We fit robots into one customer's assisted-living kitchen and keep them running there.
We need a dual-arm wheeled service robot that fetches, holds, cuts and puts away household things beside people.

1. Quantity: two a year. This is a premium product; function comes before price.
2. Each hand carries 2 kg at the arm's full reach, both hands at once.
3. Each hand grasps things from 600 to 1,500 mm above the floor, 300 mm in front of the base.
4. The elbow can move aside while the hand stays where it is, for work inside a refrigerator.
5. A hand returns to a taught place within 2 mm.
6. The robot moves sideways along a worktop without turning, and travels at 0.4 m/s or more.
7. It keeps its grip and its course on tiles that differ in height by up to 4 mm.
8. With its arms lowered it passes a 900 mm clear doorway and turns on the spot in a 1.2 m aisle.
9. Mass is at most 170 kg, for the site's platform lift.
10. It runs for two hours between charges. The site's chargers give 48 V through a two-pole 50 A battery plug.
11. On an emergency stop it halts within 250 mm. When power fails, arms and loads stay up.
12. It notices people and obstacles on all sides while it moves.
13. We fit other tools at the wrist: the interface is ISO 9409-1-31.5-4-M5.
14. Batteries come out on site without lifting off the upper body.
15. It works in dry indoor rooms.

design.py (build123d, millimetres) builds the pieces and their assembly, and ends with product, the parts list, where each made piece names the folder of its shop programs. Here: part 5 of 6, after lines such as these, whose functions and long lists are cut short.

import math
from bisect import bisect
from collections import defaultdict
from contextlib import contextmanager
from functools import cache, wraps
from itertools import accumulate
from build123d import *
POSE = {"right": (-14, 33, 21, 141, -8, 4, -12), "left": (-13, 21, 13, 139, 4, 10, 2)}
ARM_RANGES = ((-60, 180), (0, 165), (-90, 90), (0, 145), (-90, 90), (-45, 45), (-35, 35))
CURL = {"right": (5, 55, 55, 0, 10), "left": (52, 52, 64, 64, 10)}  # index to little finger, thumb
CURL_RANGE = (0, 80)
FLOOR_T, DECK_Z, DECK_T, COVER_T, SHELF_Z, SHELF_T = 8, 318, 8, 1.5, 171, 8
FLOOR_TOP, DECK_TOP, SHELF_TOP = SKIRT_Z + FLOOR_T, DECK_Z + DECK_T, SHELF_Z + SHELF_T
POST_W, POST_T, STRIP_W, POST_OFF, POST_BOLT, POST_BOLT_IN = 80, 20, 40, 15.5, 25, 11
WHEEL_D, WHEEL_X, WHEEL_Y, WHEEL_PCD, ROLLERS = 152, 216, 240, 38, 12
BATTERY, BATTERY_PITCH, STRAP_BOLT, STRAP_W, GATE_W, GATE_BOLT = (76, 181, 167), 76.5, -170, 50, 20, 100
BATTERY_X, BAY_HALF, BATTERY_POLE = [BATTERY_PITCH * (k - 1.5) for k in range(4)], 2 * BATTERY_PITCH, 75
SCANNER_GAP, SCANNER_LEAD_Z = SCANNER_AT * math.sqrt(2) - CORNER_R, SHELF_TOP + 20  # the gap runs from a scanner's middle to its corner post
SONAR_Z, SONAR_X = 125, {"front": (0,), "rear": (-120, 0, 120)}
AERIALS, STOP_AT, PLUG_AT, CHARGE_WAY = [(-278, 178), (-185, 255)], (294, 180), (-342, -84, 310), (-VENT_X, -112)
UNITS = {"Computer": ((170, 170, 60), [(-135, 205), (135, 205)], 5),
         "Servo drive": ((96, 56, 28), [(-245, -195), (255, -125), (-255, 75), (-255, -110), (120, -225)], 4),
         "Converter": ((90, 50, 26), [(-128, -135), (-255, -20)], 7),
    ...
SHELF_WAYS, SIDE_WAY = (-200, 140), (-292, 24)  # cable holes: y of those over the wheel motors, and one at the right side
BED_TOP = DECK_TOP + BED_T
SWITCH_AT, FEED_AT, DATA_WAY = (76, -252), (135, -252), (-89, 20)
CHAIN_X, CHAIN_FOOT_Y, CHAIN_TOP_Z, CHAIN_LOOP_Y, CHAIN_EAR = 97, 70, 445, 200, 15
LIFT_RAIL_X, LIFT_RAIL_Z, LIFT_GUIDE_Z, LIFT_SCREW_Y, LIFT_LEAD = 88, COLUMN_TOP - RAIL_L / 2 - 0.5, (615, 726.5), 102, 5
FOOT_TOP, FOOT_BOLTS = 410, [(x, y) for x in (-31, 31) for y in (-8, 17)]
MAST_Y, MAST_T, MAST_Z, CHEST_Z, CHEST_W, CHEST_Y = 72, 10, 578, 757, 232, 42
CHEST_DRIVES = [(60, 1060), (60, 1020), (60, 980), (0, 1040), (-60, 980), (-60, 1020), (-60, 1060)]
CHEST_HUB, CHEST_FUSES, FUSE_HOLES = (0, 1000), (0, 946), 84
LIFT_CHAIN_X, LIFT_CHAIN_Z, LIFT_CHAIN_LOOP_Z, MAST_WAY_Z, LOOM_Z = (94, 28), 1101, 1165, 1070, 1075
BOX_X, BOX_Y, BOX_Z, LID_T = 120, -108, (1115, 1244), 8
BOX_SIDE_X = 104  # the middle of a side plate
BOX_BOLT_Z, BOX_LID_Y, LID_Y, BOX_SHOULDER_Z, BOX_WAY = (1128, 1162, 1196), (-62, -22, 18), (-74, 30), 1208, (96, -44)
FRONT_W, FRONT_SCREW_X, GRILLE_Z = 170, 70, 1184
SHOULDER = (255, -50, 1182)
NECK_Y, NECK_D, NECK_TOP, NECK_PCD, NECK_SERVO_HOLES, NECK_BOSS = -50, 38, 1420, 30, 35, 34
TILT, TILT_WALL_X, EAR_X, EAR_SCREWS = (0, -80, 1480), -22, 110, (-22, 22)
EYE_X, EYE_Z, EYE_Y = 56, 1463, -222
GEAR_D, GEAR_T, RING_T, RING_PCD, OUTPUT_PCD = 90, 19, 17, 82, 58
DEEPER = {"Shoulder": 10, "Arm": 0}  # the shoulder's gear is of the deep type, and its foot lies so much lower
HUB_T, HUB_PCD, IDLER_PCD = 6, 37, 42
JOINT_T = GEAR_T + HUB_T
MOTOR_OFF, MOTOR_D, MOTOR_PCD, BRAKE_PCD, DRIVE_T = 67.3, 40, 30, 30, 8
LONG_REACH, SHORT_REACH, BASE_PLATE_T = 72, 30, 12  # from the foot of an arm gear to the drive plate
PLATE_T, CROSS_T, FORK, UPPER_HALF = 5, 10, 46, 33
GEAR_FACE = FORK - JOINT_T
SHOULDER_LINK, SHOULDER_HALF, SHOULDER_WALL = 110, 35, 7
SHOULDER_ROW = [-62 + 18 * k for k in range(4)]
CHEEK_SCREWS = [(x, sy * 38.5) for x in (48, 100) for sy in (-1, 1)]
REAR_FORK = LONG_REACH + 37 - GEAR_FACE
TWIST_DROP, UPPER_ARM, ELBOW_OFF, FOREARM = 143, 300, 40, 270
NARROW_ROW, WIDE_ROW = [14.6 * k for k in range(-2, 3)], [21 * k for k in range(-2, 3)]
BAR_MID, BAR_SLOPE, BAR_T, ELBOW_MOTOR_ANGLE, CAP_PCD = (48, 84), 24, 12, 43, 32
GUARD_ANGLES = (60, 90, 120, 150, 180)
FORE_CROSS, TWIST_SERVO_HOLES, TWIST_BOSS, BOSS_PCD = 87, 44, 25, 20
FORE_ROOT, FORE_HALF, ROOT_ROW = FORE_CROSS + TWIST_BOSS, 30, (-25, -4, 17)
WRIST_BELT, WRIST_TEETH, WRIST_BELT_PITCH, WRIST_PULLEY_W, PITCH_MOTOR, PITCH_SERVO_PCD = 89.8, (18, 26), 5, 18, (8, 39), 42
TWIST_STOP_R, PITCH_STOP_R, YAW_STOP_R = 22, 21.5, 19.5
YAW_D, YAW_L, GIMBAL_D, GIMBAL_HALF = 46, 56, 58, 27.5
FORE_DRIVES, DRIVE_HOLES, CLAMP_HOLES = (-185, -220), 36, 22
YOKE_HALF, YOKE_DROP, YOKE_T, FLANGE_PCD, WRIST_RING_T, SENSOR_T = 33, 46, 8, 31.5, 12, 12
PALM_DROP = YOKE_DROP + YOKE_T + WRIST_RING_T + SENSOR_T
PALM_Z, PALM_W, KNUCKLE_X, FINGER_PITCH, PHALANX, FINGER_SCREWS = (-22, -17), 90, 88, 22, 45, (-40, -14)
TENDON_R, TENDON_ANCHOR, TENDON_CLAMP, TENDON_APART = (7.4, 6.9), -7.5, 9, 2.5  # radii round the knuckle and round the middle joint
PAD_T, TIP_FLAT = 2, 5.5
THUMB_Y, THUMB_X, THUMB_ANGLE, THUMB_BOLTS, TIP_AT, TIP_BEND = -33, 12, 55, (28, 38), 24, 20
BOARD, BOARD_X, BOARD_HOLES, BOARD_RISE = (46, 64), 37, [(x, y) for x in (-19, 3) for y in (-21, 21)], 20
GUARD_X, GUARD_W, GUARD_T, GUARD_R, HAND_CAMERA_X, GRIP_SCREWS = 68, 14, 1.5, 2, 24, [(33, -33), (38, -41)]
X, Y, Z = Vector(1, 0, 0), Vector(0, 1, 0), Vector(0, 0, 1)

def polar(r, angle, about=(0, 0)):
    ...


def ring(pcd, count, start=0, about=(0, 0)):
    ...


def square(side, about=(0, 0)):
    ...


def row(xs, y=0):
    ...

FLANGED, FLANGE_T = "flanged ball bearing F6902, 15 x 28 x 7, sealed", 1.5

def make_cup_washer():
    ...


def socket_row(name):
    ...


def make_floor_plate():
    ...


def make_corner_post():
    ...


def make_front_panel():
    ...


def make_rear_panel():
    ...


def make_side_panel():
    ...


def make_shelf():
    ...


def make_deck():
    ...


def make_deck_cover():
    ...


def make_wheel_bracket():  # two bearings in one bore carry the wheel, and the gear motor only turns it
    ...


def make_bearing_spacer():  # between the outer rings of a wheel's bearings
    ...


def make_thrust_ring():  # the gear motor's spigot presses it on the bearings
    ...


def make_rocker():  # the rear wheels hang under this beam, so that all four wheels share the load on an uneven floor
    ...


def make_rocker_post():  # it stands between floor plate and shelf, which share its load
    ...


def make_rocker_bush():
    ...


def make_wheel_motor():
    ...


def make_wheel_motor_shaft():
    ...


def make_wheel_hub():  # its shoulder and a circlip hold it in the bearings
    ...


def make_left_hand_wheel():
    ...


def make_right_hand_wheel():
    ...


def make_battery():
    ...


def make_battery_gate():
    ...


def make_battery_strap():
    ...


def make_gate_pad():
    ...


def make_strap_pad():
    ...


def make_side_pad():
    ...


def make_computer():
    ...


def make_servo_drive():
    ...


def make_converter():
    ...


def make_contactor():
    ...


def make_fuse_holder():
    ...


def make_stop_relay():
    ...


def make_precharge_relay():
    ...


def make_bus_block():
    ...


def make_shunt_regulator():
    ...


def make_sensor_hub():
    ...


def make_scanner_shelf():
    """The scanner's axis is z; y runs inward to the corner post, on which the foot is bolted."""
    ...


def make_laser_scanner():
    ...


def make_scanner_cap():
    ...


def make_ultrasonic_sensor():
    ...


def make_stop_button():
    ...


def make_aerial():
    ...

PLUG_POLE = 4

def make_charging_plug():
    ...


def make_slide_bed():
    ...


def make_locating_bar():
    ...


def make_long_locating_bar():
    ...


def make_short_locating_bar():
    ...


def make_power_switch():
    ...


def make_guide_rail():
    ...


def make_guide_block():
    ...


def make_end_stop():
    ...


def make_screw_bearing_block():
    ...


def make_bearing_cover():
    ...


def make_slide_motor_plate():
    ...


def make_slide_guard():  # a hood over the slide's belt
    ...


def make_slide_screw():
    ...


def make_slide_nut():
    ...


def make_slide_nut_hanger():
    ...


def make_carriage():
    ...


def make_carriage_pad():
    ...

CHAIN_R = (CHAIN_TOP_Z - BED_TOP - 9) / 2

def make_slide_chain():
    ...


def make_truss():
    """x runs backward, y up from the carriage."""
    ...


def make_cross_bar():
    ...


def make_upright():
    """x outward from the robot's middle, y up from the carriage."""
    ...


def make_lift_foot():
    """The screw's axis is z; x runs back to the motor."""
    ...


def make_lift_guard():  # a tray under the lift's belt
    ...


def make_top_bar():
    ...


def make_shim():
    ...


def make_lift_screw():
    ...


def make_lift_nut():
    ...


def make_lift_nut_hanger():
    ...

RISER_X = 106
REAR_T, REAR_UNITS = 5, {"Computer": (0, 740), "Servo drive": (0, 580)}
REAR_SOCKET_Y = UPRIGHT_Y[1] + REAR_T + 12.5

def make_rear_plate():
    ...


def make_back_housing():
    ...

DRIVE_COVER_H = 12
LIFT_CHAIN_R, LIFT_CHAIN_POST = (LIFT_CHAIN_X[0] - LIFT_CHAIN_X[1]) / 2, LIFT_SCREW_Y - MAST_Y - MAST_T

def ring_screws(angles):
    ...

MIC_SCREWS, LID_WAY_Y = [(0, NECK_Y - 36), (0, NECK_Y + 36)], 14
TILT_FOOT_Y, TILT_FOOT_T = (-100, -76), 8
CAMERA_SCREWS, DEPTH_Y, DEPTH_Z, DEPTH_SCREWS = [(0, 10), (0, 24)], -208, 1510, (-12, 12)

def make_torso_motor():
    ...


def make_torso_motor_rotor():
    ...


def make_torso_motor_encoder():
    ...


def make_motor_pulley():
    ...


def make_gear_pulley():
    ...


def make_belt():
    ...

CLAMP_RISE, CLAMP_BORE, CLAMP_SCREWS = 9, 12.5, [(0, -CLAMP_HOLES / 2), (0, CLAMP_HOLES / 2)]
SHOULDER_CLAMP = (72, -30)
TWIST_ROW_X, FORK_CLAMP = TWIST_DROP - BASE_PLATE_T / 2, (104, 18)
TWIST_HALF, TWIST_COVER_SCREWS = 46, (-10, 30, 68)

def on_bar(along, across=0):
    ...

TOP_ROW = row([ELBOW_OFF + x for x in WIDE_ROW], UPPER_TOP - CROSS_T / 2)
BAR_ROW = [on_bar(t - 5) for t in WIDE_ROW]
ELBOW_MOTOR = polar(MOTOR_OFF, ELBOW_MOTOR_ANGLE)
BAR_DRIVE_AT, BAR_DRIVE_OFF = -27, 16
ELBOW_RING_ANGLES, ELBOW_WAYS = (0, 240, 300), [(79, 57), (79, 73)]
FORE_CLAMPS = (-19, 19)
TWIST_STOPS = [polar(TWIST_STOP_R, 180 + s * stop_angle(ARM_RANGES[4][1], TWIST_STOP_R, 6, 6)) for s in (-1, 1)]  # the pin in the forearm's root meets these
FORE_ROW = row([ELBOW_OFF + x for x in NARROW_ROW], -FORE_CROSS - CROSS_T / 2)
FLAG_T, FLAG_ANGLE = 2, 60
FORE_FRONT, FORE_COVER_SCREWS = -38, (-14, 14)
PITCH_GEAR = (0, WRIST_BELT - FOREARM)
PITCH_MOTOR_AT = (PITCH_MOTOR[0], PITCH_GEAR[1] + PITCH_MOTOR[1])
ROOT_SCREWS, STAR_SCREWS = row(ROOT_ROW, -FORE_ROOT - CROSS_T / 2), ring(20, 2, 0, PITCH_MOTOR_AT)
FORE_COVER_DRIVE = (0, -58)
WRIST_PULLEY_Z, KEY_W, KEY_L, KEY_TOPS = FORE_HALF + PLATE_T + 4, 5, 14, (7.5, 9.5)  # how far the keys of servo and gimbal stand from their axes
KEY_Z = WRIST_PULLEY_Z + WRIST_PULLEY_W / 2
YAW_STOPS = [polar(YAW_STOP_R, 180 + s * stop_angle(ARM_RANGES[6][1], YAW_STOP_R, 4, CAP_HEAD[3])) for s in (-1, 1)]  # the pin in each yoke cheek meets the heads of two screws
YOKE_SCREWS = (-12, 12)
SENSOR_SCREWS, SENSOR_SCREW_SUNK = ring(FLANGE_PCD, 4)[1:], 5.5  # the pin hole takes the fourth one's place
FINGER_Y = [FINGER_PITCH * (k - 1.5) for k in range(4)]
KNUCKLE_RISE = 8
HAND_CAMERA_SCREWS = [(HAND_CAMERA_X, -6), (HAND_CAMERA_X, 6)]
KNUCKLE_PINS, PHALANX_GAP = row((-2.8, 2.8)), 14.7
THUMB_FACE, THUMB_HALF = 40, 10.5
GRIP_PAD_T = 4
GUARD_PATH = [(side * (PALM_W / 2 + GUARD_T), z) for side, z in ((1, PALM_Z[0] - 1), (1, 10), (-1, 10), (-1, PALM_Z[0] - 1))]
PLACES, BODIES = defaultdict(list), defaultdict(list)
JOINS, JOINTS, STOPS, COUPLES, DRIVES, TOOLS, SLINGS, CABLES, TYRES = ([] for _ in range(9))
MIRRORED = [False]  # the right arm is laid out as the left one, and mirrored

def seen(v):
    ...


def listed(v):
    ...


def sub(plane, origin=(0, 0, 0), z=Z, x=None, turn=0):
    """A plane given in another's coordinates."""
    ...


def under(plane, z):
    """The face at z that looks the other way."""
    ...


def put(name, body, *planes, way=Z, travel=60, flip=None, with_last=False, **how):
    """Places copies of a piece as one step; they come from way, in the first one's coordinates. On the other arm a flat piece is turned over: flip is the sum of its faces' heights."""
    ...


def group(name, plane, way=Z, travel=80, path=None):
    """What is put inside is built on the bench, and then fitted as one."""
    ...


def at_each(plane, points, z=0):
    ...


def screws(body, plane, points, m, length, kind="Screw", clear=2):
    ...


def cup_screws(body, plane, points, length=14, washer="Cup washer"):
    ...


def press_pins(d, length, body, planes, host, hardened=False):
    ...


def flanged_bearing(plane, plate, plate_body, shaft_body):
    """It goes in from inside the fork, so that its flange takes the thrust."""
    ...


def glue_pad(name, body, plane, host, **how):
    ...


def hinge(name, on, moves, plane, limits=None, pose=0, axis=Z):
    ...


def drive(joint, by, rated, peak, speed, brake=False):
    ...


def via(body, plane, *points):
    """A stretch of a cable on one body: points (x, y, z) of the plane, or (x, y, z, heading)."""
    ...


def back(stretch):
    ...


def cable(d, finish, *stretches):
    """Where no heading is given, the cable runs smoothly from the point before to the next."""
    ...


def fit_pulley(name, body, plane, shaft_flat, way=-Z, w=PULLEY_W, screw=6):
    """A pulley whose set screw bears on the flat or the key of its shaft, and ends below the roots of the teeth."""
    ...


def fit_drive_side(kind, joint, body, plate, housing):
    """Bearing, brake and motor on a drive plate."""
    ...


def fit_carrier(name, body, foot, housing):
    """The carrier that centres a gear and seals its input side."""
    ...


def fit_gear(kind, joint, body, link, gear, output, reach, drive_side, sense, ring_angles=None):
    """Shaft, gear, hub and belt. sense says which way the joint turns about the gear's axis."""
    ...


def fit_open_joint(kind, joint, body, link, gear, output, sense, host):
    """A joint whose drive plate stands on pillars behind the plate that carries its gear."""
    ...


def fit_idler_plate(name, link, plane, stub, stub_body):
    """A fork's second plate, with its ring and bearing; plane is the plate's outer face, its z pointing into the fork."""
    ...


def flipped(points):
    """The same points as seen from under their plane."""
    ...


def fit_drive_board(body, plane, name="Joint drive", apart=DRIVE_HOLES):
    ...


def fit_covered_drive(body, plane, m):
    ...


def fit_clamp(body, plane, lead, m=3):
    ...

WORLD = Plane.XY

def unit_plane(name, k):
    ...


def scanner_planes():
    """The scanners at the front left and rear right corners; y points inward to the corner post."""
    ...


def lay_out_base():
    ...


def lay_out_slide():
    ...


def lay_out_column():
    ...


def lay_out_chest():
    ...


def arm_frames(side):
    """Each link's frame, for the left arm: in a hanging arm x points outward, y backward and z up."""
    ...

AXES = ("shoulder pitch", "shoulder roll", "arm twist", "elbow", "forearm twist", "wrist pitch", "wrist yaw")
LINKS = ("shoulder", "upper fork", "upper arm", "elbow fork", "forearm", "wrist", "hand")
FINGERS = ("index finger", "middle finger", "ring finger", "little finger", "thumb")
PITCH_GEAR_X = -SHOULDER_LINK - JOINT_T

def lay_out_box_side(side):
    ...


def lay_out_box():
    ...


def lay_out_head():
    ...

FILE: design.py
def lay_out_arm(side):
    f = arm_frames(side)
    joint, link = [None] + [f"{side} {n}" for n in AXES], ["lift"] + [f"{side} {n}" for n in LINKS]
    for k, axis in enumerate((-X, -Y, -Z, -X, -Z, -X, -Y), 1):
        hinge(joint[k], link[k - 1], link[k], sub(f[k], {3: (0, 0, -TWIST_DROP), 5: (0, 0, -FORE_CROSS), 1: (PITCH_GEAR_X, 0, 0)}.get(k, (0, 0, 0))), ARM_RANGES[k - 1], POSE[side][k - 1], axis)
    # Shoulder
    cross = sub(f[1], (-SHOULDER_LINK, 0, 0), X, -Y)
    put("Shoulder cross plate", link[1], cross, travel=10)
    screws(link[1], cross.offset(CROSS_T), ring(HUB_PCD, 6), 4, 16)
    roll, roll_out = sub(f[1], (0, -GEAR_FACE, 0), -Y, -X), sub(f[2], (0, -GEAR_FACE, 0), -Y, -Z)
    cheek = roll.offset(-LONG_REACH - DRIVE_T - 16 - PLATE_T)
    with group(f"{side} roll joint", roll, -X, 30):
        housing = put("Shoulder housing", link[1], roll)
        drive_side = fit_drive_side("Shoulder", joint[2], link[1], roll.offset(-LONG_REACH), housing)
        fit_carrier("Barrel seal carrier", link[1], roll.offset(-DEEPER["Shoulder"]), housing)
        fit_gear("Shoulder", joint[2], link[1], link[2], roll, roll_out, LONG_REACH, drive_side, 1)
        with group(f"{side} roll cheek", cheek, -Z, 20):
            JOINS.append([put("Shoulder cheek", link[1], cheek), stub := put("Idler stub", link[1], under(cheek, PLATE_T), way=-Z, travel=20), "press"])
        screws(link[1], under(cheek, 0), CHEEK_SCREWS, 3, 12)
    for sy in (-1, 1):
        cup_screws(link[1], sub(roll, (0, sy * (SHOULDER_HALF + SHOULDER_WALL), 0), Y * sy, Z), row(SHOULDER_ROW, sy * (SHOULDER_LINK - CROSS_T / 2)), 16)
    fit_clamp(link[1], sub(roll, (SHOULDER_CLAMP[0], -SHOULDER_HALF - SHOULDER_WALL, SHOULDER_CLAMP[1]), -Y, X), 6)
    # Upper fork and twist joint
    front, rear, twist_row = roll_out.offset(JOINT_T), roll_out.offset(-GEAR_FACE - REAR_FORK - PLATE_T), [(TWIST_ROW_X, y) for y in NARROW_ROW]
    put("Shoulder front plate", link[2], front, travel=10, flip=PLATE_T)
    cup_screws(link[2], front.offset(PLATE_T), ring(HUB_PCD, 6))
    twist, twist_out = sub(f[2], (0, 0, -TWIST_DROP), -Z, Y), sub(f[3], (0, 0, -TWIST_DROP), -Z, Y)
    with group(f"{side} twist joint", twist, travel=110):
        fit_open_joint("Arm", joint[3], link[2], link[3], twist, twist_out, 1, put("Twist plate", link[2], twist))
    cup_screws(link[2], front.offset(PLATE_T), twist_row)
    fit_idler_plate("Shoulder rear plate", link[2], rear, stub, link[1])
    cup_screws(link[2], under(rear, 0), twist_row)
    fit_clamp(link[2], sub(rear, (*FORK_CLAMP, 0), -Z, Y), 10, 2.5)
    shield = sub(f[2], (TWIST_HALF, 0, -TWIST_DROP), X, Y)
    put("Twist cover", link[2], shield, travel=10, flip=2)
    screws(link[2], shield.offset(2), row(TWIST_COVER_SCREWS, BASE_PLATE_T / 2), 3, 8, "Button screw")
    # Upper arm and elbow
    put("Upper cross plate", link[3], twist_out.offset(JOINT_T), travel=10)
    screws(link[3], twist_out.offset(JOINT_T + CROSS_T), ring(HUB_PCD, 6), 4, 16)
    upper, fork = sub(f[3], (0, -ELBOW_OFF, -UPPER_ARM), X, Y), sub(f[4], z=X, x=Y)
    elbow, inner = sub(upper, (0, 0, GEAR_FACE), turn=ELBOW_MOTOR_ANGLE), upper.offset(-UPPER_HALF - PLATE_T)
    with group(f"{side} elbow joint", upper, travel=90):
        housing = put(f"{side.capitalize()} elbow housing", link[3], elbow)
        drive_side = fit_drive_side("Arm", joint[4], link[3], elbow.offset(-SHORT_REACH), housing)
        fit_carrier("Barrel seal carrier", link[3], elbow, housing)
        fit_gear("Arm", joint[4], link[3], link[4], elbow, fork.offset(GEAR_FACE), SHORT_REACH, drive_side, -1, ELBOW_RING_ANGLES)
        put("Elbow guard", link[3], sub(elbow, (0, 0, RING_T), turn=GUARD_ANGLES[2]), travel=15)
        screws(link[3], elbow.offset(RING_T + 3), ring_screws(GUARD_ANGLES), 3, 30)
        for w, name in ((-BAR_DRIVE_OFF, "Hand converter"), (BAR_DRIVE_OFF, "Joint drive")):
            fit_drive_board(link[3], sub(upper, (*on_bar(BAR_DRIVE_AT, BAR_T / 2), w), Vector(*polar(1, BAR_SLOPE + 90)), Vector(*polar(1, BAR_SLOPE))), name=name)
        put("Upper outer plate", link[3], upper.offset(UPPER_HALF), travel=25, flip=PLATE_T)
        cup_screws(link[3], upper.offset(UPPER_HALF + PLATE_T), BAR_ROW)
    cup_screws(link[3], upper.offset(UPPER_HALF + PLATE_T), TOP_ROW)
    with group(f"{side} elbow cheek", inner, -Z, 20):
        JOINS.append([put("Upper inner plate", link[3], inner, flip=PLATE_T), stub := put("Idler stub", link[3], under(inner, PLATE_T), way=-Z, travel=20), "press"])
        cap = sub(inner, (*ELBOW_MOTOR, 0), -Z)
        put("Belt cap", link[3], cap, travel=15)
        screws(link[3], cap.offset(3), ring(CAP_PCD, 4), 2.5, 8)
    cup_screws(link[3], under(inner, 0), flipped(TOP_ROW + BAR_ROW))
    # Elbow fork and forearm twist
    put("Elbow outer plate", link[4], fork.offset(FORK), travel=10, flip=PLATE_T)
    flag = sub(fork, (*polar(HUB_PCD / 2, FLAG_ANGLE), FORK + PLATE_T), turn=FLAG_ANGLE)
    put("Home flag", link[4], flag, travel=10)
    cup_screws(link[4], flag.offset(FLAG_T), [(0, 0)], 16)
    cup_screws(link[4], fork.offset(FORK + PLATE_T), ring(HUB_PCD, 6, FLAG_ANGLE)[1:])
    cross, servo = sub(f[4], (0, ELBOW_OFF, -FORE_CROSS - CROSS_T), Z, Y), sub(f[4], (0, ELBOW_OFF, -FORE_CROSS), -Z, Y)
    with group(f"{side} forearm twist joint", cross, -Z, 60):
        press_pins(6, 20, link[4], at_each(under(cross, CROSS_T), TWIST_STOPS), put("Forearm cross plate", link[4], cross), hardened=True)
        drive(joint[5], (put("Twist servo", link[4], servo, way=-Z, travel=30), put("Twist servo output", link[5], sub(f[5], (0, 0, -FORE_CROSS), -Z, Y), with_last=True)), 10, 25, 90, True)
        screws(link[4], under(servo, -6), square(TWIST_SERVO_HOLES), 4, 14)
        for y, lead in zip(FORE_CLAMPS, (10, 4)):
            fit_clamp(link[4], sub(cross, (37, y, CROSS_T / 2), X, Z), lead)
    cup_screws(link[4], fork.offset(FORK + PLATE_T), FORE_ROW)
    fit_idler_plate("Elbow inner plate", link[4], fork.offset(-FORK - PLATE_T), stub, link[3])
    cup_screws(link[4], under(fork, -FORK - PLATE_T), flipped(FORE_ROW))
    # Forearm and wrist
    root, fore = sub(f[5], (0, 0, -FORE_ROOT), -Z, Y), sub(f[5], z=X, x=Y)
    with group(f"{side} forearm root", root, travel=20):
        press_pins(6, 20, link[5], [sub(root, (-TWIST_STOP_R, 0, CROSS_T), -Z)], put("Forearm root", link[5], root), hardened=True)
    screws(link[5], root.offset(CROSS_T), ring(BOSS_PCD, 4, 45), 4, 16)
    servo, gimbal, outer = sub(fore, (*PITCH_GEAR, FORE_HALF)), sub(f[6], z=X, x=Y, turn=180 * MIRRORED[0]), fore.offset(FORE_HALF + PLATE_T)
    with group(f"{side} forearm", fore, travel=90):
        plate = put("Forearm outer plate", link[5], fore.offset(FORE_HALF), flip=PLATE_T)
        rings = [flanged_bearing(sub(fore, (0, -FOREARM, FORE_HALF - FLANGE_T)), plate, link[5], link[6])]
        press_pins(6, 12, link[5], [sub(outer, (0, PITCH_STOP_R - FOREARM, 0), -Z)], plate)
        drive(joint[6], (put(f"{side.capitalize()} pitch servo", link[5], servo, way=-Z, travel=30), put(f"{side.capitalize()} pitch servo shaft", f"{joint[6]} input", servo, with_last=True)), 8, 16, 90, True)
        screws(link[5], outer, ring(PITCH_SERVO_PCD, 4, 0, PITCH_GEAR), 3, 10)
        put("Star cap", link[5], sub(outer, (*PITCH_MOTOR_AT, 0)), travel=20)
        screws(link[5], outer.offset(3), STAR_SCREWS, 3, 14)
        with group(f"{side} gimbal", fore, -Z, 70):
            block_copy = put("Wrist gimbal", link[6], gimbal)
            yaw = sub(f[6], z=Y, x=Z)
            drive(joint[7], (put("Yaw servo", link[6], yaw), put("Yaw servo output", link[7], sub(f[7], z=Y, x=-Z), with_last=True)), 5, 9, 90, True)
            for s in (-1, 1):
                screws(link[6], sub(gimbal, (0, s * (GIMBAL_D / 2 - 3.2), 0), Y * s), [(0, 0)], 3, 8)
                screws(link[6], sub(yaw, (0, 0, s * YAW_L / 2), Z * s), YAW_STOPS, 3, 6)
        put("Wrist key", link[6], sub(gimbal, (KEY_TOPS[1], 0, KEY_Z), X, Z), travel=10)
        small = fit_pulley("Forearm pulley", f"{joint[6]} input", servo.offset(WRIST_PULLEY_Z - FORE_HALF), KEY_TOPS[0], Z, WRIST_PULLEY_W, screw=4)
        large = fit_pulley("Wrist pulley", link[6], gimbal.offset(WRIST_PULLEY_Z), KEY_TOPS[1], Z, WRIST_PULLEY_W)
        COUPLES.append({"follows": f"{joint[6]} input", "drive": joint[6], "between": [small, large], "belt": put("Wrist belt", link[5], sub(fore, (0, -FOREARM, WRIST_PULLEY_Z), turn=90), in_place="wound")})
    hinge(f"{joint[6]} input", link[5], f"{joint[6]} input", servo, axis=-Z)
    cup_screws(link[5], outer, ROOT_SCREWS)
    inner = fore.offset(-FORE_HALF - PLATE_T)
    with group(f"{side} forearm cheek", inner, -Z, 20):
        plate = put("Forearm inner plate", link[5], inner, flip=PLATE_T)
        rings.append(flanged_bearing(sub(fore, (0, -FOREARM, FLANGE_T - FORE_HALF), -Z), plate, link[5], link[6]))
        press_pins(6, 12, link[5], [sub(inner, (0, PITCH_STOP_R - FOREARM, 0))], plate)
        for y in FORE_DRIVES:
            fit_covered_drive(link[5], sub(inner, (0, y, 0), -Z), 2.5)
    JOINS.extend([block_copy, ring_name, "press"] for ring_name in rings)
    cup_screws(link[5], under(inner, 0), flipped(ROOT_SCREWS))
    cover = sub(f[5], (0, FORE_FRONT, -FORE_ROOT - CROSS_T / 2), -Y, X)
    with group(f"{side} forearm cover", cover, travel=15):
        put("Forearm cover", link[5], cover, flip=3)
        fit_covered_drive(link[5], sub(cover, (*FORE_COVER_DRIVE, 3)), 3)
    screws(link[5], cover.offset(3), row(FORE_COVER_SCREWS), 3, 8)
    lay_out_hand(side, f[7], link[7])
    lay_out_arm_cables(side, f, link)


def fit_grip_plate(hand, block_plane, s):
    """A gripping plate with its pad, on the side s of its block."""
    lies = lambda out, t: block_plane.offset(s * (THUMB_HALF + out + t / 2) - t / 2)
    way = Z * s
    plate = put("Thumb plate", hand, lies(0, 2), way=way, travel=10, flip=2)
    screws(hand, sub(block_plane, (0, 0, s * (THUMB_HALF + 2)), way), [(x, s * y) for x, y in GRIP_SCREWS], 2, 8)
    glue_pad("Grip pad", hand, lies(2, GRIP_PAD_T), plate, way=way, flip=GRIP_PAD_T)


def lay_out_hand(side, wrist, hand):
    palm = sub(wrist, (0, 0, -PALM_DROP), X, -Z)
    plate, flange = palm.offset(PALM_Z[1]), sub(wrist, (0, 0, -YOKE_DROP - YOKE_T), Z, Y)
    with group(f"{side} hand", wrist, -Z, 30):
        put("Yoke block", hand, flange)
        put("Force sensor", hand, flange.offset(-SENSOR_T), way=-Z, travel=10)
        screws(hand, flange.offset(YOKE_T - 4), ring(FLANGE_PCD, 4, 45), 5, 10)
        tool = flange.offset(-SENSOR_T - WRIST_RING_T)
        put("Wrist ring", hand, tool, way=-Z, travel=10)
        screws(hand, under(tool, SENSOR_SCREW_SUNK), SENSOR_SCREWS, 5, 12)
        host = put("Palm", hand, palm, way=X, travel=10)
        screws(hand, sub(palm, (8, 0, 0), X), ring(FLANGE_PCD, 4, 45), 5, 16)
        put("Hand camera", hand, sub(palm, (HAND_CAMERA_X, 0, PALM_Z[0])), way=-Z, travel=20)
        screws(hand, plate, HAND_CAMERA_SCREWS, 2, 8)
        thumb = sub(palm, (0, THUMB_Y, 0), -Y, X)
        with group(f"{side} thumb block", palm, -Z, 40):
            put("Thumb block", hand, thumb, flip=0)
            fit_grip_plate(hand, thumb, 1)
            along, out = Vector(*polar(1, -THUMB_ANGLE)), Vector(*polar(1, -THUMB_ANGLE - 90))
            fit_finger(f"{side} thumb", hand, sub(thumb, Vector(THUMB_X, PALM_Z[0]) + along * (THUMB_FACE + 10) + out * KNUCKLE_RISE, out, along), CURL[side][4])
        heel = sub(palm, (0, -THUMB_Y, 0), -Y, X)
        with group(f"{side} heel block", palm, -Z, 40):
            put("Heel block", hand, heel, flip=0)
            fit_grip_plate(hand, heel, -1)
        screws(hand, plate, row(THUMB_BOLTS, THUMB_Y) + row(THUMB_BOLTS, -THUMB_Y), 3, 10)
        glue_pad("Palm pad", hand, under(palm, PALM_Z[0]), host)
        for name, y, curl in zip(FINGERS, FINGER_Y, CURL[side]):
            fit_finger(f"{side} {name}", hand, sub(plate, (KNUCKLE_X, y, KNUCKLE_RISE)), curl)
        board = sub(plate, (BOARD_X, 0, BOARD_RISE))
        put("Board spacer", hand, *at_each(board, BOARD_HOLES, -BOARD_RISE), travel=10)
        put("Hand board", hand, board, travel=40)
        screws(hand, board.offset(1.6), BOARD_HOLES, 2.5, 6)
        put("Knuckle guard", hand, sub(palm, (GUARD_X, 0, 0)), travel=45)
        for sy in (-1, 1):
            screws(hand, sub(palm, (GUARD_X, sy * GUARD_PATH[0][0], sum(PALM_Z) / 2), Y * sy), [(0, 0)], 2, 6)
    for sy in (-1, 1):
        cheek = sub(wrist, (0, sy * YOKE_HALF, 0), Y * sy, -Z)
        with group(f"{side} yoke cheek {sy}", cheek, travel=15):
            press_pins(4, 8, hand, [sub(cheek, (YAW_STOP_R, 0, 4), -Z)], put("Yoke cheek", hand, cheek))
        if sy < 0:
            put("Wrist guard", hand, cheek.offset(4), travel=10)
        screws(hand, cheek.offset(5 - sy), ring(BOSS_PCD, 4, 45), 3, 9 - sy)
        screws(hand, cheek.offset(4), [(YOKE_DROP + YOKE_T / 2, y) for y in YOKE_SCREWS], 3, 10)
    TOOLS.append({"on": f"Palm-{len(PLACES['Palm'])}", "at": listed(seen(palm.from_local_coords((70, 0, -50)))), "payload_kg": 2})


def fit_finger(name, hand, knuckle, curl):
    """The motor turns the first phalanx; two tendons that cross from knuckle to middle joint curl and straighten the second by as much."""
    first = sub(knuckle, z=-Y, x=X, turn=-curl)
    second = sub(first, (PHALANX, 0, 0), turn=-curl)
    with group(name, knuckle, travel=30):
        output = put("Finger motor output", name, sub(first, z=Y, x=X))
        drive(name, (put("Finger motor", hand, knuckle, with_last=True), output), 0.6, 1.2, 90)
        with group(name + " link", first, X, 20):
            link = put("First phalanx", name, first)
            JOINS.append([put("Tendon guide", name, sub(first, z=X), travel=40), link, "glue"])
            slope = math.degrees(math.asin(0.5 / PHALANX))
            glue_pad("Finger pad", name, sub(sub(first, turn=slope), (PHALANX / 2, -7, 0), -Y), link)
        press_pins(2.5, 20, name, at_each(first, KNUCKLE_PINS, -10), link)
        end = put("Second phalanx", name + " tip", second, way=X, travel=20, flip=0)
        press_pins(3, 20, name, [sub(first, (PHALANX, 0, -10))], link)
        for s in (-1, 1):
            screws(hand, sub(knuckle, (TENDON_ANCHOR, 0, 7 * s), Z * s), [(0, 0)], 2, 6)
            screws(name + " tip", sub(second, (TENDON_CLAMP, 0, (TENDON_APART + 4.4) * s), Z * s), [(0, 0)], 2, 4, "Set screw")
        tip = sub(second, (TIP_AT, 0, 0), turn=-TIP_BEND)
        JOINS.append([cap := put("Fingertip", name + " tip", tip, way=X, travel=20, flip=0), end, "glue"])
        glue_pad("Finger pad", name + " tip", sub(tip, (14, -TIP_FLAT, 0), -Y), cap)
    screws(hand, knuckle.offset(7), row(FINGER_SCREWS), 2, 20)
    hinge(name, hand, name, first, CURL_RANGE, curl, -Z)
    hinge(name + " tip", name, name + " tip", second, CURL_RANGE, curl, -Z)
    COUPLES.append({"follows": name + " tip", "drive": name, "ratio": 1, "cable": True})
    for s, wound in ((1, 45 + curl), (-1, 45 - curl)):  # braided UHMWPE line, 350 N; each has a spliced eye under its own screw on the motor's neck
        z, slant, (near, far) = 0.4 * s, polar(1, -34 * s), TENDON_R
        steps = [k * wound / 3 for k in range(4)] if wound > 20 else [0] * (wound > 0)
        start = [(TENDON_ANCHOR + 1.9, s * near, z, X)] + [(*polar(near, s * (90 - a)), z, polar(1, -s * a)) for a in steps]
        over = 90 - wound
        end = [(*polar(far, s * (270 - a)), z, polar(1, -s * a)) for a in ([over * k / 3 for k in (3, 2, 1, 0)] if over > 20 else [0] * (over > 0))]
        end += [(TENDON_CLAMP - 2, 0.5 - s * 6.8, s * TENDON_APART, X), (TENDON_CLAMP, 0.5 - s * 5, s * (TENDON_APART - 0.2), Y * s), (TENDON_CLAMP, s * 1, s * (TENDON_APART - 0.2), Y * s)]
        cable(0.6, "#e4e4e6 plastic", via(hand, sub(knuckle, z=-Y, x=X), *start), via(name, first, (10.8, s, z, slant), (12.4, 0.5 * s, z, X), (PHALANX - 12.4, -0.5 * s, z, X), (PHALANX - 10.8, -s, z, slant)), via(name + " tip", second, *end))


# ---------------------------------------------------------------- cables
LEAD, PLUS, GREY = "black rubber", "#c8202a rubber", "#77797c rubber"
FINGER_LEADS = ("#c8202a plastic", "#e0c020 plastic", "#2c9a3c plastic", "#e4e4e6 plastic", "#2050c0 plastic")


def lay_out_arm_cables(side, f, link):
    def on(k, *points):
        return via(link[k], f[k], *points)

    def chest(*points):
        return via("lift", WORLD, *points)

    def chest_drive(k):
        return chest((CHEST_DRIVES[k][0], MAST_Y - 12, CHEST_DRIVES[k][1] + 10, Z - Y))

    def board_link(k, a, b, out):
        """A half loop from one board's socket to its neighbour's."""
        middle, half = (a + b) / 2, (a - b) / 2
        turns = [polar(1, angle) for angle in range(0, 181, 45)]
        cable(5, LEAD, on(k, *[(*(middle + half * c + out * half.length * s), out * c - half.normalized() * s) for c, s in turns]))

    way_y, way_z = SHOULDER[1] + BOX_WAY[0], SHOULDER[2] + BOX_WAY[1]
    # Shoulder pitch, roll and twist: motor and encoder in one lead, and the brake's
    cable(5, LEAD, chest_drive(0), chest((66, 50, 1092), (76, 44, 1128), (BOX_SIDE_X, way_y - 4, way_z, X), (132, 54, 1148), (134, 56, 1175), (133, 36, SHOULDER[2], -Y)))
    cable(3, LEAD, chest_drive(0), chest((56, 50, 1095), (56, 44, 1126), (58, 5, 1138), (58, -36, 1144), (58, SHOULDER[1], SHOULDER[2] - 20, Z)))
    clamp_y, clamp_z = -GEAR_FACE - SHOULDER_CLAMP[1], SHOULDER_HALF + SHOULDER_WALL + CLAMP_RISE
    cable(6, LEAD, chest_drive(1), chest((74, 50, 1055), (75, 52, 1110), (86, way_y + 4, 1134), (BOX_SIDE_X, way_y + 4, way_z, X), (160, 84, 1140), (235, 98, 1150)),
          on(1, (48, 128, -18), (66, 108, 16), (32, 68, 50), (-12, 32, 57), (-58, clamp_y, clamp_z, -X), (-82, clamp_y, clamp_z, -X), (-101, -12, 54), (-103, -36, 30), (-100, -35, 8), (-86, -33.5, 0, X)))
    cable(3, LEAD, on(1, (-40, 16, 54), (-18, 32, 63), (0, 41, 48, -Z), (0, 41, 20, -Z)))
    cable(5, LEAD, chest_drive(2), chest((78, 52, 1010), (84, 54, 1058), (CHEST_W / 2 - 14, 57, LOOM_Z - 5.5, X), (CHEST_W / 2 + 2, 57, LOOM_Z - 5.5, X), (152, 72, 1056), (166, 150, 1018), (204, 226, 988), (238, 165, 1022)), on(2, (-52, 90, -126), (-4, 82, -122, X)))
    cable(3, LEAD, on(2, (-52, 90, -126), (-56, 58, -108), (-46, 10, -84), (-20, 0, -81, X)))
    # Loom to the elbow's drives, with a loop behind the shoulder and another for the twist; the bus lead joins it from the shoulder pitch's drive
    cable(4, GREY, chest((CHEST_DRIVES[0][0] + 4, MAST_Y - 12, CHEST_DRIVES[0][1] + 10, 2 * X - Y), (CHEST_W / 2 - 20, 56, LOOM_Z + 2, X)))
    fork_x, fork_y, fork_z, sag = FORK_CLAMP[1], REAR_FORK + PLATE_T + CLAMP_RISE, -FORK_CLAMP[0], 24 * (side == "right")
    cable(10, LEAD, chest((30, MAST_Y - 12, CHEST_FUSES[1] + 6, 2 * Z - Y), (38, 52, 985, Z), (48, 52, 1045), (76, 55, 1074), (CHEST_W / 2 - 6, 57, LOOM_Z + 2.5, X), (156, 72, 1068), (170, 150, 1032), (204, 224, 1000), (238, 165, 1040)), on(2, (-36, fork_y + 12, fork_z - 2), (fork_x - 10, fork_y, fork_z, X), (fork_x + 10, fork_y, fork_z, X), (76, 92, -116 - sag), (126, 50, -138 - sag), (166, 32, -176 - sag), (136, 50, -204 - 0.6 * sag)),
          on(3, (62, 100, -192), (20, 84, -180), (8, 46, -185), (8, -2, -207)))
    cable(5, LEAD, on(3, (22, -2, -208), (22, 44, -186), (28, 72, -196), (50, 66, -232), (54, 38, -244), (50, 23, -241, -Y)))
    cable(3, LEAD, on(3, (8, -40, -222), (4, -66, -224), (1, -80, -250), (1, -70.7, -267.1, Vector(0, 0.68, -0.73)), (1, -53.6, -285.4)))
    # 48 V and the bus go on from the elbow's drive to the converter beside it, where the forearm's loom starts
    sockets = [Vector(s * BAR_DRIVE_OFF - 10, -ELBOW_OFF, -UPPER_ARM) + Vector(0, *on_bar(BAR_DRIVE_AT - 7 * s, BAR_T / 2 + 12)) for s in (1, -1)]
    board_link(3, *sockets, Vector(0, *polar(1, BAR_SLOPE + 90)))
    # Loom past the elbow's axis to the forearm's drives; the hand camera's USB lead runs beside the looms, all the way from the hub in the chest
    clamp_y, clamp_z = ELBOW_OFF + 37 + CLAMP_RISE, -FORE_CROSS - CROSS_T / 2
    cable(10, LEAD, on(3, (-14, -2, -207), (-14, 44, -186), (-30, 78, -186), (-68, 70, -225), (-76, -5, -280)), on(4, (-74, 45, 5), (-36, 98, -22), (8, 100, -48), (FORE_CLAMPS[1], clamp_y, clamp_z + 12, -Z), (FORE_CLAMPS[1], clamp_y, clamp_z - 10, -Z)),
          on(5, (46, 80, -136), (48, 118, -160), (-16, 116, -176), (-64, 64, -186), (-54, 12, FORE_DRIVES[0] - 10)))
    cable(4, LEAD, chest((9, MAST_Y - 12, CHEST_HUB[1] + 10, X + Z - Y), (34, 47, 1030), (78, 48, 1066), (CHEST_W / 2 - 14, 52, LOOM_Z - 3.5, X), (CHEST_W / 2 + 2, 52, LOOM_Z - 3.5, X), (164, 68, 1060), (178, 146, 1022), (208, 212, 990), (238, 160, 1028)),
          on(2, (-36, fork_y + 24, fork_z - 6), (fork_x, fork_y + 16, fork_z, X), (80, 100, -118 - sag), (132, 58, -138 - sag), (174, 38, -178 - sag), (142, 56, -210 - 0.6 * sag)), on(3, (64, 110, -198), (-16, 100, -196), (-74, 78, -234), (-86, -2, -288)), on(4, (-80, 58, 12), (-42, 124, -14), (-22, 142, -52), (-22, 104, -60), (FORE_CLAMPS[0], clamp_y, clamp_z + 12, -Z), (FORE_CLAMPS[0], clamp_y, clamp_z - 10, -Z)),
          on(5, (-34, 66, -142), (-34, 127, -196), (-30, 112, -254)), on(7, (-40, 80, -44), (-40, 50, -84), (-32, 10, 4.5 - PALM_DROP - HAND_CAMERA_X, -Y)))
    # Forearm twist, wrist pitch and wrist yaw
    cable(4, LEAD, on(5, (0, -53, -165, Z - Y), (0, -83, -140), (0, -78, -95)), on(4, (0, -6, -69), (0, 14, -65, Y)))
    plug = -FORE_HALF - PLATE_T - DRIVE_COVER_H
    cable(4, LEAD, on(5, (plug, 0, -193, Z - 2 * X), (plug - 16, 4, -164), (-FORE_HALF - 12, PITCH_MOTOR_AT[0], PITCH_MOTOR_AT[1], X)))
    cable(4, LEAD, on(5, (plug, -8, -195, -X - Y), (plug - 14, -44, -196), (-32, -76, -190), (-8, -53, -166, Y + X)))
    cable(4, LEAD, on(5, (plug, 8, -230, Y - X), (plug - 8, 38, -222), (-24, 54, -214), (-2, 40, -220)), on(6, (0, 24, YAW_D / 2, -Z)))
    # 48 V, 12 V and the bus go on from the wrist pitch's drive to the yaw's, where the hand's loom starts
    board_link(5, Vector(plug, -3, FORE_DRIVES[0] - 10), Vector(plug, -8, FORE_DRIVES[1] - 10), -X)
    # Loom to the hand, the force sensor's lead, and the fingers' leads
    across = side == "right"  # both hands have the same board, so on the right one its sockets change sides
    socket_y = -28 if across else 28
    z = -PALM_DROP - 26
    over = [(18, 66, z), (36, 20, z), (30, -18, z)] if across else [(26, 62, z)]
    cable(8, LEAD, on(5, (plug - 3, 0, -230, Y - X), (plug - 16, 48, -246), (-64, 104, -286)), on(7, (-50, 140, -86), (-4, 104, z - 2), *over, (10, socket_y, z)))
    cable(3, GREY, on(7, (33.5, 0, z + 44, X), (52, 0.1 * socket_y, z + 22), (44, 0.6 * socket_y, z - 6), (9, socket_y, z - 18.4, -X)))
    palm = sub(f[7], (0, 0, -PALM_DROP), X, -Z)
    for y, colour in zip(FINGER_Y, FINGER_LEADS):
        cable(1.6, colour, via(link[7], palm, (52, 0.7 * y, 6, Z), (62, 0.85 * y, 23), (79, y + 4, 16), (78, y + 4, -2, -Z)))
    cable(1.6, FINGER_LEADS[4], via(link[7], palm, (30, -socket_y, 6, Z), *[(36, 8, 20), (36, -22, 20)] * across, (32, -44, 12), (18, -54, -20), (19, -40, -46, Y)))


def socket(name, k, slot):
    """Out of a socket of a unit on the shelf, and upward."""
    x, y = socket_row(name)[slot], -UNITS[name][0][1] / 2
    return via("base", unit_plane(name, k), (x, y + 5, 12.5, -Y), (x, y - 16, 28.5, Z), (x, y - 16, 250 - SHELF_TOP, Z))


def rear_socket(name, slot):
    """Out of a socket of a unit on the rear plate, and downward."""
    x, z = socket_row(name)[slot], REAR_UNITS[name][1] - UNITS[name][0][1] / 2
    return via("carriage", WORLD, (x, REAR_SOCKET_Y, z + 5, -Z), (x, REAR_SOCKET_Y, z - 4, -Z))


def chest_lead(d, finish, a, b):
    """From one board on the mast to another, behind the chest plate; a and b are x and z."""
    y, along = MAST_Y - 12, Vector(b[0] - a[0], 0, b[1] - a[1])
    start, end, way = Vector(a[0], y, a[1]), Vector(b[0], y, b[1]), along.normalized()
    over = [(*p, way) for p in (start + way * 20 - Y * 9, end - way * 20 - Y * 9)] if along.length > 55 else []
    cable(d, finish, via("lift", WORLD, (*start, way - Y), *over, (*end, way + Y)))


def wire(d, finish, start, end, by=None):
    """Joins two stretches that end upward, over the tops of the units."""
    a, b, high = start[-1][1], end[-1][1], 270 + 5 * ((len(CABLES) - 1) % 5)
    flat = lambda p, q: Vector(q.X - p.X, q.Y - p.Y)
    along = flat(a, b)
    if by:
        first, last = flat(a, Vector(by)).normalized(), flat(Vector(by), b).normalized()
        over = [(a + first * 24, first), (Vector(by), first + last), (b - last * 24, last)]
    else:
        over = [(a + along.normalized() * 24, along), (b - along.normalized() * 24, along)] if along.length > 70 else [((a + b) / 2, along)]
    cable(d, finish, start, via("base", WORLD, *[(p.X, p.Y, high, way) for p, way in over]), back(end))

def lay_out_cables():
    def base(*points):
        return via("base", WORLD, *points)

    def pole(k, sign):
        """The plus (1) or minus (-1) post of battery k."""
        y = sign * (-1) ** k * BATTERY_POLE
        return base((BATTERY_X[k], y, FLOOR_TOP + BATTERY[2] + 4, Z), (BATTERY_X[k], y, 250, Z))

    def from_below(x, sy):
        """Up through the shelf over a pair of wheel motors; at the rear, on past the slide's motor."""
        y = SHELF_WAYS[sy > 0]
        return base((x, y, SHELF_Z - 8, Z), (x, y, 205, Z), *([(x, y - 30, 232, -Y), (x, 84, 234, -Y), (x, 48, 252, Z - Y)] if sy > 0 else [(x, y + 8, 250, Z)]))

    def from_deck(d, at, z, end):
        along = Vector(end[-1][1].X - at[0], end[-1][1].Y - at[1]).normalized()
        near = end[-1][1] - along * 20
        cable(d, LEAD, base((*at, z, -Z), (at[0] + 20 * along.X, at[1] + 20 * along.Y, 272, along), (near.X, near.Y, 272, along)), back(end))

    # The four batteries in series: each plus goes to the next one's minus, and the pack's ends are the last plus and the first minus
    for k in range(3):
        wire(6, PLUS, pole(k, 1), pole(k + 1, -1))
    wire(6, PLUS, pole(3, 1), socket("Fuse holder", 0, 0))
    wire(6, LEAD, pole(0, -1), socket("Fuse holder", 0, 1))
    # Through the main fuse and both contactors to the bus block, and from its fuses to the drives and the shunt regulator
    for k, finish in enumerate((PLUS, LEAD)):
        wire(6, finish, socket("Fuse holder", 0, 2 + k), socket("Contactor", 0, 4 + k))
        wire(6, finish, socket("Contactor", 0, 1 + k), socket("Contactor", 1, 4 + k))
        wire(6, finish, socket("Contactor", 1, 1 + k), socket("Bus block", 0, k))
    wire(4, LEAD, socket("Contactor", 0, 0), socket("Precharge relay", 0, 2))
    wire(4, LEAD, socket("Precharge relay", 0, 1), socket("Bus block", 0, 2))
    wire(6, LEAD, socket("Bus block", 0, 3), socket("Shunt regulator", 0, 0))
    for k, slot in enumerate((4, 8, 5, 6, 7)):
        wire(6, LEAD, socket("Bus block", 0, slot), socket("Servo drive", k, 0))
    # The first converter gives 24 V and the second 12 V; the power switch enables both
    for k in (0, 1):
        wire(5, LEAD, socket("Fuse holder", 0, 4 + k), socket("Converter", k, 0))
        wire(5, LEAD, socket("Converter", 0, 3 + k), socket("Computer", k, 0))
    from_deck(4, SWITCH_AT, DECK_TOP + 3 - 24, socket("Converter", 0, 1))
    wire(3, LEAD, socket("Converter", 0, 2), socket("Converter", 1, 1))
    wire(4, LEAD, socket("Converter", 1, 3), socket("Sensor hub", 0, 9))
    wire(4, GREY, socket("Computer", 0, 4), socket("Computer", 1, 1), (0, 36))
    wire(4, GREY, socket("Computer", 1, 2), socket("Sensor hub", 0, 8))
    # Stop circuit and aerials
    wire(4, LEAD, socket("Converter", 0, 5), socket("Stop relay", 0, 0))
    from_deck(4, STOP_AT, DECK_TOP + COVER_T - 32, socket("Stop relay", 0, 1))
    for slot, end in enumerate((socket("Contactor", 0, 3), socket("Contactor", 1, 3), socket("Precharge relay", 0, 0)), 3):
        wire(4, LEAD, socket("Stop relay", 0, slot), end)
    for at, end in zip(AERIALS, (socket("Computer", 0, 1), socket("Stop relay", 0, 2))):
        from_deck(3, at, DECK_TOP + COVER_T - 17, end)
    # The bus lead: CAN from the first computer, and the quick-stop pair from the stop relay, through every drive in turn
    wire(4, GREY, socket("Computer", 0, 2), socket("Stop relay", 0, 6))
    bus = socket("Stop relay", 0, 7)
    for k in (4, 1, 0, 3, 2):
        wire(4, GREY, bus, socket("Servo drive", k, 1))
        bus = socket("Servo drive", k, 2)
    # Wheel motors and the slide's motor
    for k, sx in enumerate((-1, 1)):
        wire(6, LEAD, socket("Servo drive", k, 3), base((sx * 44, -WHEEL_Y, WHEEL_D / 2 + 30, Z)) + from_below(sx * 14, -1))
        wire(6, LEAD, socket("Servo drive", k + 2, 3), via("rear axle", WORLD, (sx * 60, WHEEL_Y - 30, WHEEL_D / 2, -Y)) + base((sx * 44, 160, 96)) + from_below(sx * 14, 1))
    wire(5, LEAD, socket("Servo drive", 4, 3), base((0, 80, 263.7, -Z), (0, 66, 244, -Y), (0, 48, 256, Z - Y)))
    # Scanners and range sensors: 12 V and signals in one lead each, to the sensor hub
    ports = iter(range(8))
    for sy in (1, -1):
        z, inside = SCANNER_LEAD_Z - SHELF_TOP, SCANNER_GAP + POST_T
        wire(5, GREY, via("base", scanner_planes()[sy > 0], (0, 30, z, Y), (POST_OFF, SCANNER_GAP - 3, z, Y), (POST_OFF, inside + 3, z, Y), (POST_OFF, inside + 27, 250 - SHELF_TOP, Z)), socket("Sensor hub", 0, next(ports)))
        wire(3, GREY, base((sy * 300, 0, SONAR_Z, -X * sy), (sy * 286, 12, 140), (-sy * SIDE_WAY[0], SIDE_WAY[1], SHELF_Z, Z), (-sy * SIDE_WAY[0], SIDE_WAY[1] - 6, 250, Z)), socket("Sensor hub", 0, next(ports)), (0, 24) if sy < 0 else None)
        for x in SONAR_X["rear" if sy > 0 else "front"]:
            past = math.copysign(40, x)
            over_rocker = [(x + 12 * (x == 0), 291.5 - 9 * (x != 0), 138), (x / 3 + past, 280 + 12 * (x == 0), 154), (past, 200, 154, -Y), (past / 2, 160, 148)]
            wire(3, GREY, base((x, sy * 300, SONAR_Z, -Y * sy), *(over_rocker if sy > 0 else [(0, -250, SONAR_Z + 5)])) + from_below(x / 20, sy), socket("Sensor hub", 0, next(ports)))
    # Charging lead, out through the deck
    for sx, start in ((-1, socket("Fuse holder", 0, 6)), (1, socket("Fuse holder", 0, 7))):
        x, y, z, (way_x, way_y) = PLUG_AT[0], PLUG_AT[1] + sx * PLUG_POLE, PLUG_AT[2], CHARGE_WAY
        wire(4, PLUS if sx < 0 else LEAD, base((x, y, z - 12, Z), (x, y, z + 4, Z), (x + 8, y - 8, 338), (-312, way_y + 8 + 2 * sx, 352), (way_x + 3 * sx, way_y, DECK_TOP, -Z), (way_x + 14, way_y, 296), (way_x + 34, way_y + 4, 290, X)), start)
    # The drives' power rises through the left chains, and the low voltages and the data through the right ones
    def up_the_slide(source, sx, off):
        x, low, near = sx * CHAIN_X + off, BED_TOP + 9, source[-1][1]
        hole = polar(5, 14 * off, FEED_AT)
        feed = [(*hole, 304, Z), (*hole, DECK_TOP + 3, Z), (130 + off, -222, 352), (118 - off, -140, 348), (108 + off, -50, 349)] if sx > 0 else [(x, -6, 288), (x, DATA_WAY[1], DECK_Z + DECK_T / 2)]
        toward = Vector(feed[0][0] - near.X, feed[0][1] - near.Y - 30 * (sx < 0)).normalized()
        return (source + base((near.X + 26 * toward.X, near.Y + 26 * toward.Y, 276, toward), *feed, (x, CHAIN_FOOT_Y - 10, low + 2, Y), (x, CHAIN_FOOT_Y + 20, low, Y), (x, CHAIN_LOOP_Y, low, Y), (x, CHAIN_LOOP_Y + CHAIN_R, low + CHAIN_R, Z))
                + column((x, CHAIN_LOOP_Y, CHAIN_TOP_Z, -Y), (x, 156, CHAIN_TOP_Z - 1, -Y), (x, 135, CHAIN_TOP_Z + 20, Z)))

    def up_the_lift(sx, off, z=600):
        y, tall, short = LIFT_SCREW_Y + off, sx * LIFT_CHAIN_X[0], sx * LIFT_CHAIN_X[1]
        return (column((sx * RISER_X + off, 138, z, Z), (sx * RISER_X + off, 138, 850, Z), (sx * 118, 122 + off, 878), (sx * 106, y, 882), (tall, y, 902, Z), (tall, y, LIFT_CHAIN_LOOP_Z, Z), ((tall + short) / 2, y, LIFT_CHAIN_LOOP_Z + LIFT_CHAIN_R, -X * sx))
                + chest((short, y, LIFT_CHAIN_LOOP_Z, -Z), (short, y + 1, LIFT_CHAIN_Z - 7, -Z), (short, MAST_Y + 5, MAST_WAY_Z - off, -Y)))

    def column(*points):
        return via("carriage", WORLD, *points)

    def chest(*points):
        return via("lift", WORLD, *points)

    boards, fuse_z, hub_z = MAST_Y - 12, CHEST_FUSES[1] + 4, CHEST_HUB[1] + 10
    for slot, finish, off in ((9, PLUS, -4), (10, LEAD, 5)):  # 30 A to the fuse board in the chest
        cable(6, finish, up_the_slide(socket("Bus block", 0, slot), 1, off), up_the_lift(1, off), chest((24 + off, 53, MAST_WAY_Z - off - 24, -Z), (2 + off, 51, 985, -Z), (off, boards, fuse_z, Y - 2 * Z)))
    # The lift's drive: its feed, the bus lead in and on to the chest, and its motor
    cable(5, LEAD, up_the_slide(socket("Bus block", 0, 11), 1, -12), column((62, REAR_SOCKET_Y, 510)), back(rear_socket("Servo drive", 3)))
    cable(4, GREY, up_the_slide(bus, -1, 14), column((-48, REAR_SOCKET_Y, 506)), back(rear_socket("Servo drive", 1)))
    cable(4, GREY, rear_socket("Servo drive", 0), column((-66, 146, 528, -X)), up_the_lift(-1, 0), chest((-52, 58, MAST_WAY_Z, -X)))
    cable(5, LEAD, rear_socket("Servo drive", 2), column((8, 154, 535, Y), (0, 169, FOOT_TOP + 110, -Z)))
    # The computer on the rear plate: 24 V, Ethernet from the first computer, and USB to the hub in the chest, which 12 V feeds
    cable(5, LEAD, up_the_slide(socket("Converter", 0, 6), -1, -6), column((-92, 142, 570, Z)), back(rear_socket("Computer", 0)))
    cable(5, GREY, up_the_slide(socket("Computer", 0, 3), -1, 7), column((-80, 142, 592, Z), (-56, REAR_SOCKET_Y, 624)), back(rear_socket("Computer", 1)))
    cable(6, GREY, rear_socket("Computer", 2), column((-24, 150, 626, -X), (-84, 150, 626, -X)), up_the_lift(-1, -6, 664), chest((-28, 53, MAST_WAY_Z - 18, -Z), (-8, boards, hub_z, X + Y - 2 * Z)))
    cable(5, LEAD, up_the_slide(socket("Converter", 1, 4), -1, 0), up_the_lift(-1, 7), chest((-22, 53, MAST_WAY_Z - 30, -Z), (-2, boards, hub_z, X + Y - 2 * Z)))
    # Chest: a fused lead to each drive, the bus lead from one to the next, neck pan, microphones and speaker
    for k, (x, z) in enumerate(CHEST_DRIVES):
        chest_lead(4, LEAD, ((12, 18, 24, -9, -24, -18, -12)[k], fuse_z), (x + 8, z + 10))
    for (x0, z0), (x1, z1) in zip(CHEST_DRIVES, CHEST_DRIVES[1:]):
        chest_lead(4, GREY, (x0 - 8, z0 + 10), (x1 - 8, z1 + 10))
    for d, x, z, ending in ((4, 0, CHEST_DRIVES[3][1] + 10, [(0, 5, 1175), (0, NECK_Y + 20, 1225, -Y)]), (3, -5, hub_z, [(-12, 0, 1200), (-12, -8, BOX_Z[1] - 2, Z)]), (3, 5, hub_z, [(10, -40, 1160), (0, BOX_Y + 20, GRILLE_Z, -Y)])):
        cable(d, LEAD, chest((x, boards, z, Z - Y), (2 * x, 49, z + 35), (2 * x, 47, 1122), *ending))
    # The neck's loom gathers a 3 A feed, the bus lead, and 12 V and USB for the head's sensors
    for finish, start in ((LEAD, (-33, fuse_z)), (GREY, (CHEST_DRIVES[6][0], CHEST_DRIVES[6][1] + 10)), (GREY, (-10, hub_z))):
        cable(4, finish, chest((start[0], boards, start[1], Z - Y), *[(-40, 50, start[1] + 30)] * (start[1] < 1040), (-42, 52, MAST_WAY_Z + 22, 3 * Z + X)))
    # Up the neck to the tilt drive, its servo and the cameras
    neck_top = NECK_TOP + TILT_FOOT_T
    cable(8, LEAD, via("lift", WORLD, (-42, 52, MAST_WAY_Z + 22), (-26, 50, 1128), (0, LID_WAY_Y, 1215, Z), (0, LID_WAY_Y, 1258, Z)),
          via("neck", WORLD, (30, 34, 1296), (26, 10, 1338), (2, -34, 1345), (0, NECK_Y, 1385, Z), (0, NECK_Y, neck_top + 2, Z), (-8, -30, 1482), (-34, -22, 1530), (-38, -45, 1546)))
    cable(4, LEAD, via("neck", WORLD, (-34, -66, 1546, -X), (-54, -76, 1532), (-48, TILT[1], TILT[2] + 20, -Z)))
    bights = [((-sx * 38, -132, 1450), (sx * 11, -160, 1455), (sx * EYE_X, EYE_Y + 34, EYE_Z, -Y)) for sx in (-1, 1)]
    for bight in bights + [((-52, -136, 1458), (-42, -154, 1502), (0, DEPTH_Y + 10, DEPTH_Z - 8, -Y))]:
        cable(3, GREY, via("neck", WORLD, (0, NECK_Y - 2, neck_top + 6, Z), (2, -90, 1450, -Y)), via("head", WORLD, *bight))


def lay_out():
    lay_out_base()
    lay_out_slide()
    lay_out_column()
    lay_out_chest()
    for side in POSE:
        MIRRORED[0] = side == "right"
        lay_out_box_side(side)
    MIRRORED[0] = False
    lay_out_box()
    lay_out_head()
    for side in POSE:
        MIRRORED[0] = side == "right"
        lay_out_arm(side)
    MIRRORED[0] = False
    lay_out_cables()


def copies(name, shape):
    return [place * shape for place in PLACES[name]]


if __name__ == "__main__":
    lay_out()
    assembly = Compound(children=[
        *copies("Floor plate", make_floor_plate()),  # Floor plate
        *copies("Corner post", make_corner_post()),  # Corner post
        *copies("Shelf", make_shelf()),  # Shelf
        *copies("Wheel bracket", make_wheel_bracket()),  # Wheel bracket
        *copies("Bearing spacer", make_bearing_spacer()),  # Bearing spacer
        *copies("Thrust ring", make_thrust_ring()),  # Thrust ring
        *copies("Wheel hub", make_wheel_hub()),  # Wheel hub
        *copies("Wheel motor", make_wheel_motor()),  # Wheel motor
        *copies("Wheel motor shaft", make_wheel_motor_shaft()),  # Wheel motor shaft
        *copies("Left-hand wheel", make_left_hand_wheel()),  # Left-hand wheel
        *copies("Right-hand wheel", make_right_hand_wheel()),  # Right-hand wheel
        *copies("Rocker post", make_rocker_post()),  # Rocker post
        *copies("Rocker", make_rocker()),  # Rocker
        *copies("Rocker bush", make_rocker_bush()),  # Rocker bush
        *copies("Side pad", make_side_pad()),  # Side pad
        *copies("Battery", make_battery()),  # Battery
        *copies("Battery gate", make_battery_gate()),  # Battery gate
        *copies("Gate pad", make_gate_pad()),  # Gate pad
        *copies("Battery strap", make_battery_strap()),  # Battery strap
        *copies("Strap pad", make_strap_pad()),  # Strap pad
        *copies("Computer", make_computer()),  # Computer
        *copies("Servo drive", make_servo_drive()),  # Servo drive
        *copies("Converter", make_converter()),  # Converter
        *copies("Contactor", make_contactor()),  # Contactor
        *copies("Precharge relay", make_precharge_relay()),  # Precharge relay
        *copies("Fuse holder", make_fuse_holder()),  # Fuse holder
        *copies("Bus block", make_bus_block()),  # Bus block
        *copies("Shunt regulator", make_shunt_regulator()),  # Shunt regulator
        *copies("Stop relay", make_stop_relay()),  # Stop relay
        *copies("Sensor hub", make_sensor_hub()),  # Sensor hub
        *copies("Scanner shelf", make_scanner_shelf()),  # Scanner shelf
        *copies("Deck", make_deck()),  # Deck
        *copies("Deck cover", make_deck_cover()),  # Deck cover
        *copies("Stop button", make_stop_button()),  # Stop button
        *copies("Aerial", make_aerial()),  # Aerial
        *copies("Front panel", make_front_panel()),  # Front panel
        *copies("Ultrasonic sensor", make_ultrasonic_sensor()),  # Ultrasonic sensor
        *copies("Side panel", make_side_panel()),  # Side panel
        *copies("Rear panel", make_rear_panel()),  # Rear panel
        *copies("Laser scanner", make_laser_scanner()),  # Laser scanner
        *copies("Scanner cap", make_scanner_cap()),  # Scanner cap
        *copies("Charging plug", make_charging_plug()),  # Charging plug
        *copies("Slide bed", make_slide_bed()),  # Slide bed
        *copies("Power switch", make_power_switch()),  # Power switch
        *copies("Guide rail", make_guide_rail()),  # Guide rail
        *copies("Guide block", make_guide_block()),  # Guide block
        *copies("End stop", make_end_stop()),  # End stop
        *copies("Slide motor plate", make_slide_motor_plate()),  # Slide motor plate
        *copies("Torso motor", make_torso_motor()),  # Torso motor
        *copies("Torso motor rotor", make_torso_motor_rotor()),  # Torso motor rotor
        *copies("Torso motor encoder", make_torso_motor_encoder()),  # Torso motor encoder
        *copies("Slide screw", make_slide_screw()),  # Slide screw
        *copies("Slide nut", make_slide_nut()),  # Slide nut
        *copies("Slide nut hanger", make_slide_nut_hanger()),  # Slide nut hanger
        *copies("Screw bearing block", make_screw_bearing_block()),  # Screw bearing block
        *copies("Bearing cover", make_bearing_cover()),  # Bearing cover
        *copies("Gear pulley", make_gear_pulley()),  # Gear pulley
        *copies("Motor pulley", make_motor_pulley()),  # Motor pulley
        *copies("Belt", make_belt()),  # Belt
        *copies("Slide guard", make_slide_guard()),  # Slide guard
        *copies("Locating bar", make_locating_bar()),  # Locating bar
        *copies("Long locating bar", make_long_locating_bar()),  # Long locating bar
        *copies("Short locating bar", make_short_locating_bar()),  # Short locating bar
        *copies("Carriage", make_carriage()),  # Carriage
        *copies("Carriage pad", make_carriage_pad()),  # Carriage pad
        *copies("Cross bar", make_cross_bar()),  # Cross bar
        *copies("Upright", make_upright()),  # Upright
        *copies("Lift foot", make_lift_foot()),  # Lift foot
        *copies("Lift screw", make_lift_screw()),  # Lift screw
        *copies("Lift nut", make_lift_nut()),  # Lift nut
        *copies("Lift nut hanger", make_lift_nut_hanger()),  # Lift nut hanger
        *copies("Lift guard", make_lift_guard()),  # Lift guard
        *copies("Top bar", make_top_bar()),  # Top bar
        *copies("Shim", make_shim()),  # Shim
        *copies("Rear plate", make_rear_plate()),  # Rear plate
        *copies("Truss", make_truss()),  # Truss
        *copies("Cup washer", make_cup_washer()),  # Cup washer
        *copies("Slide chain", make_slide_chain()),  # Slide chain
        *copies("Back housing", make_back_housing()),  # Back housing
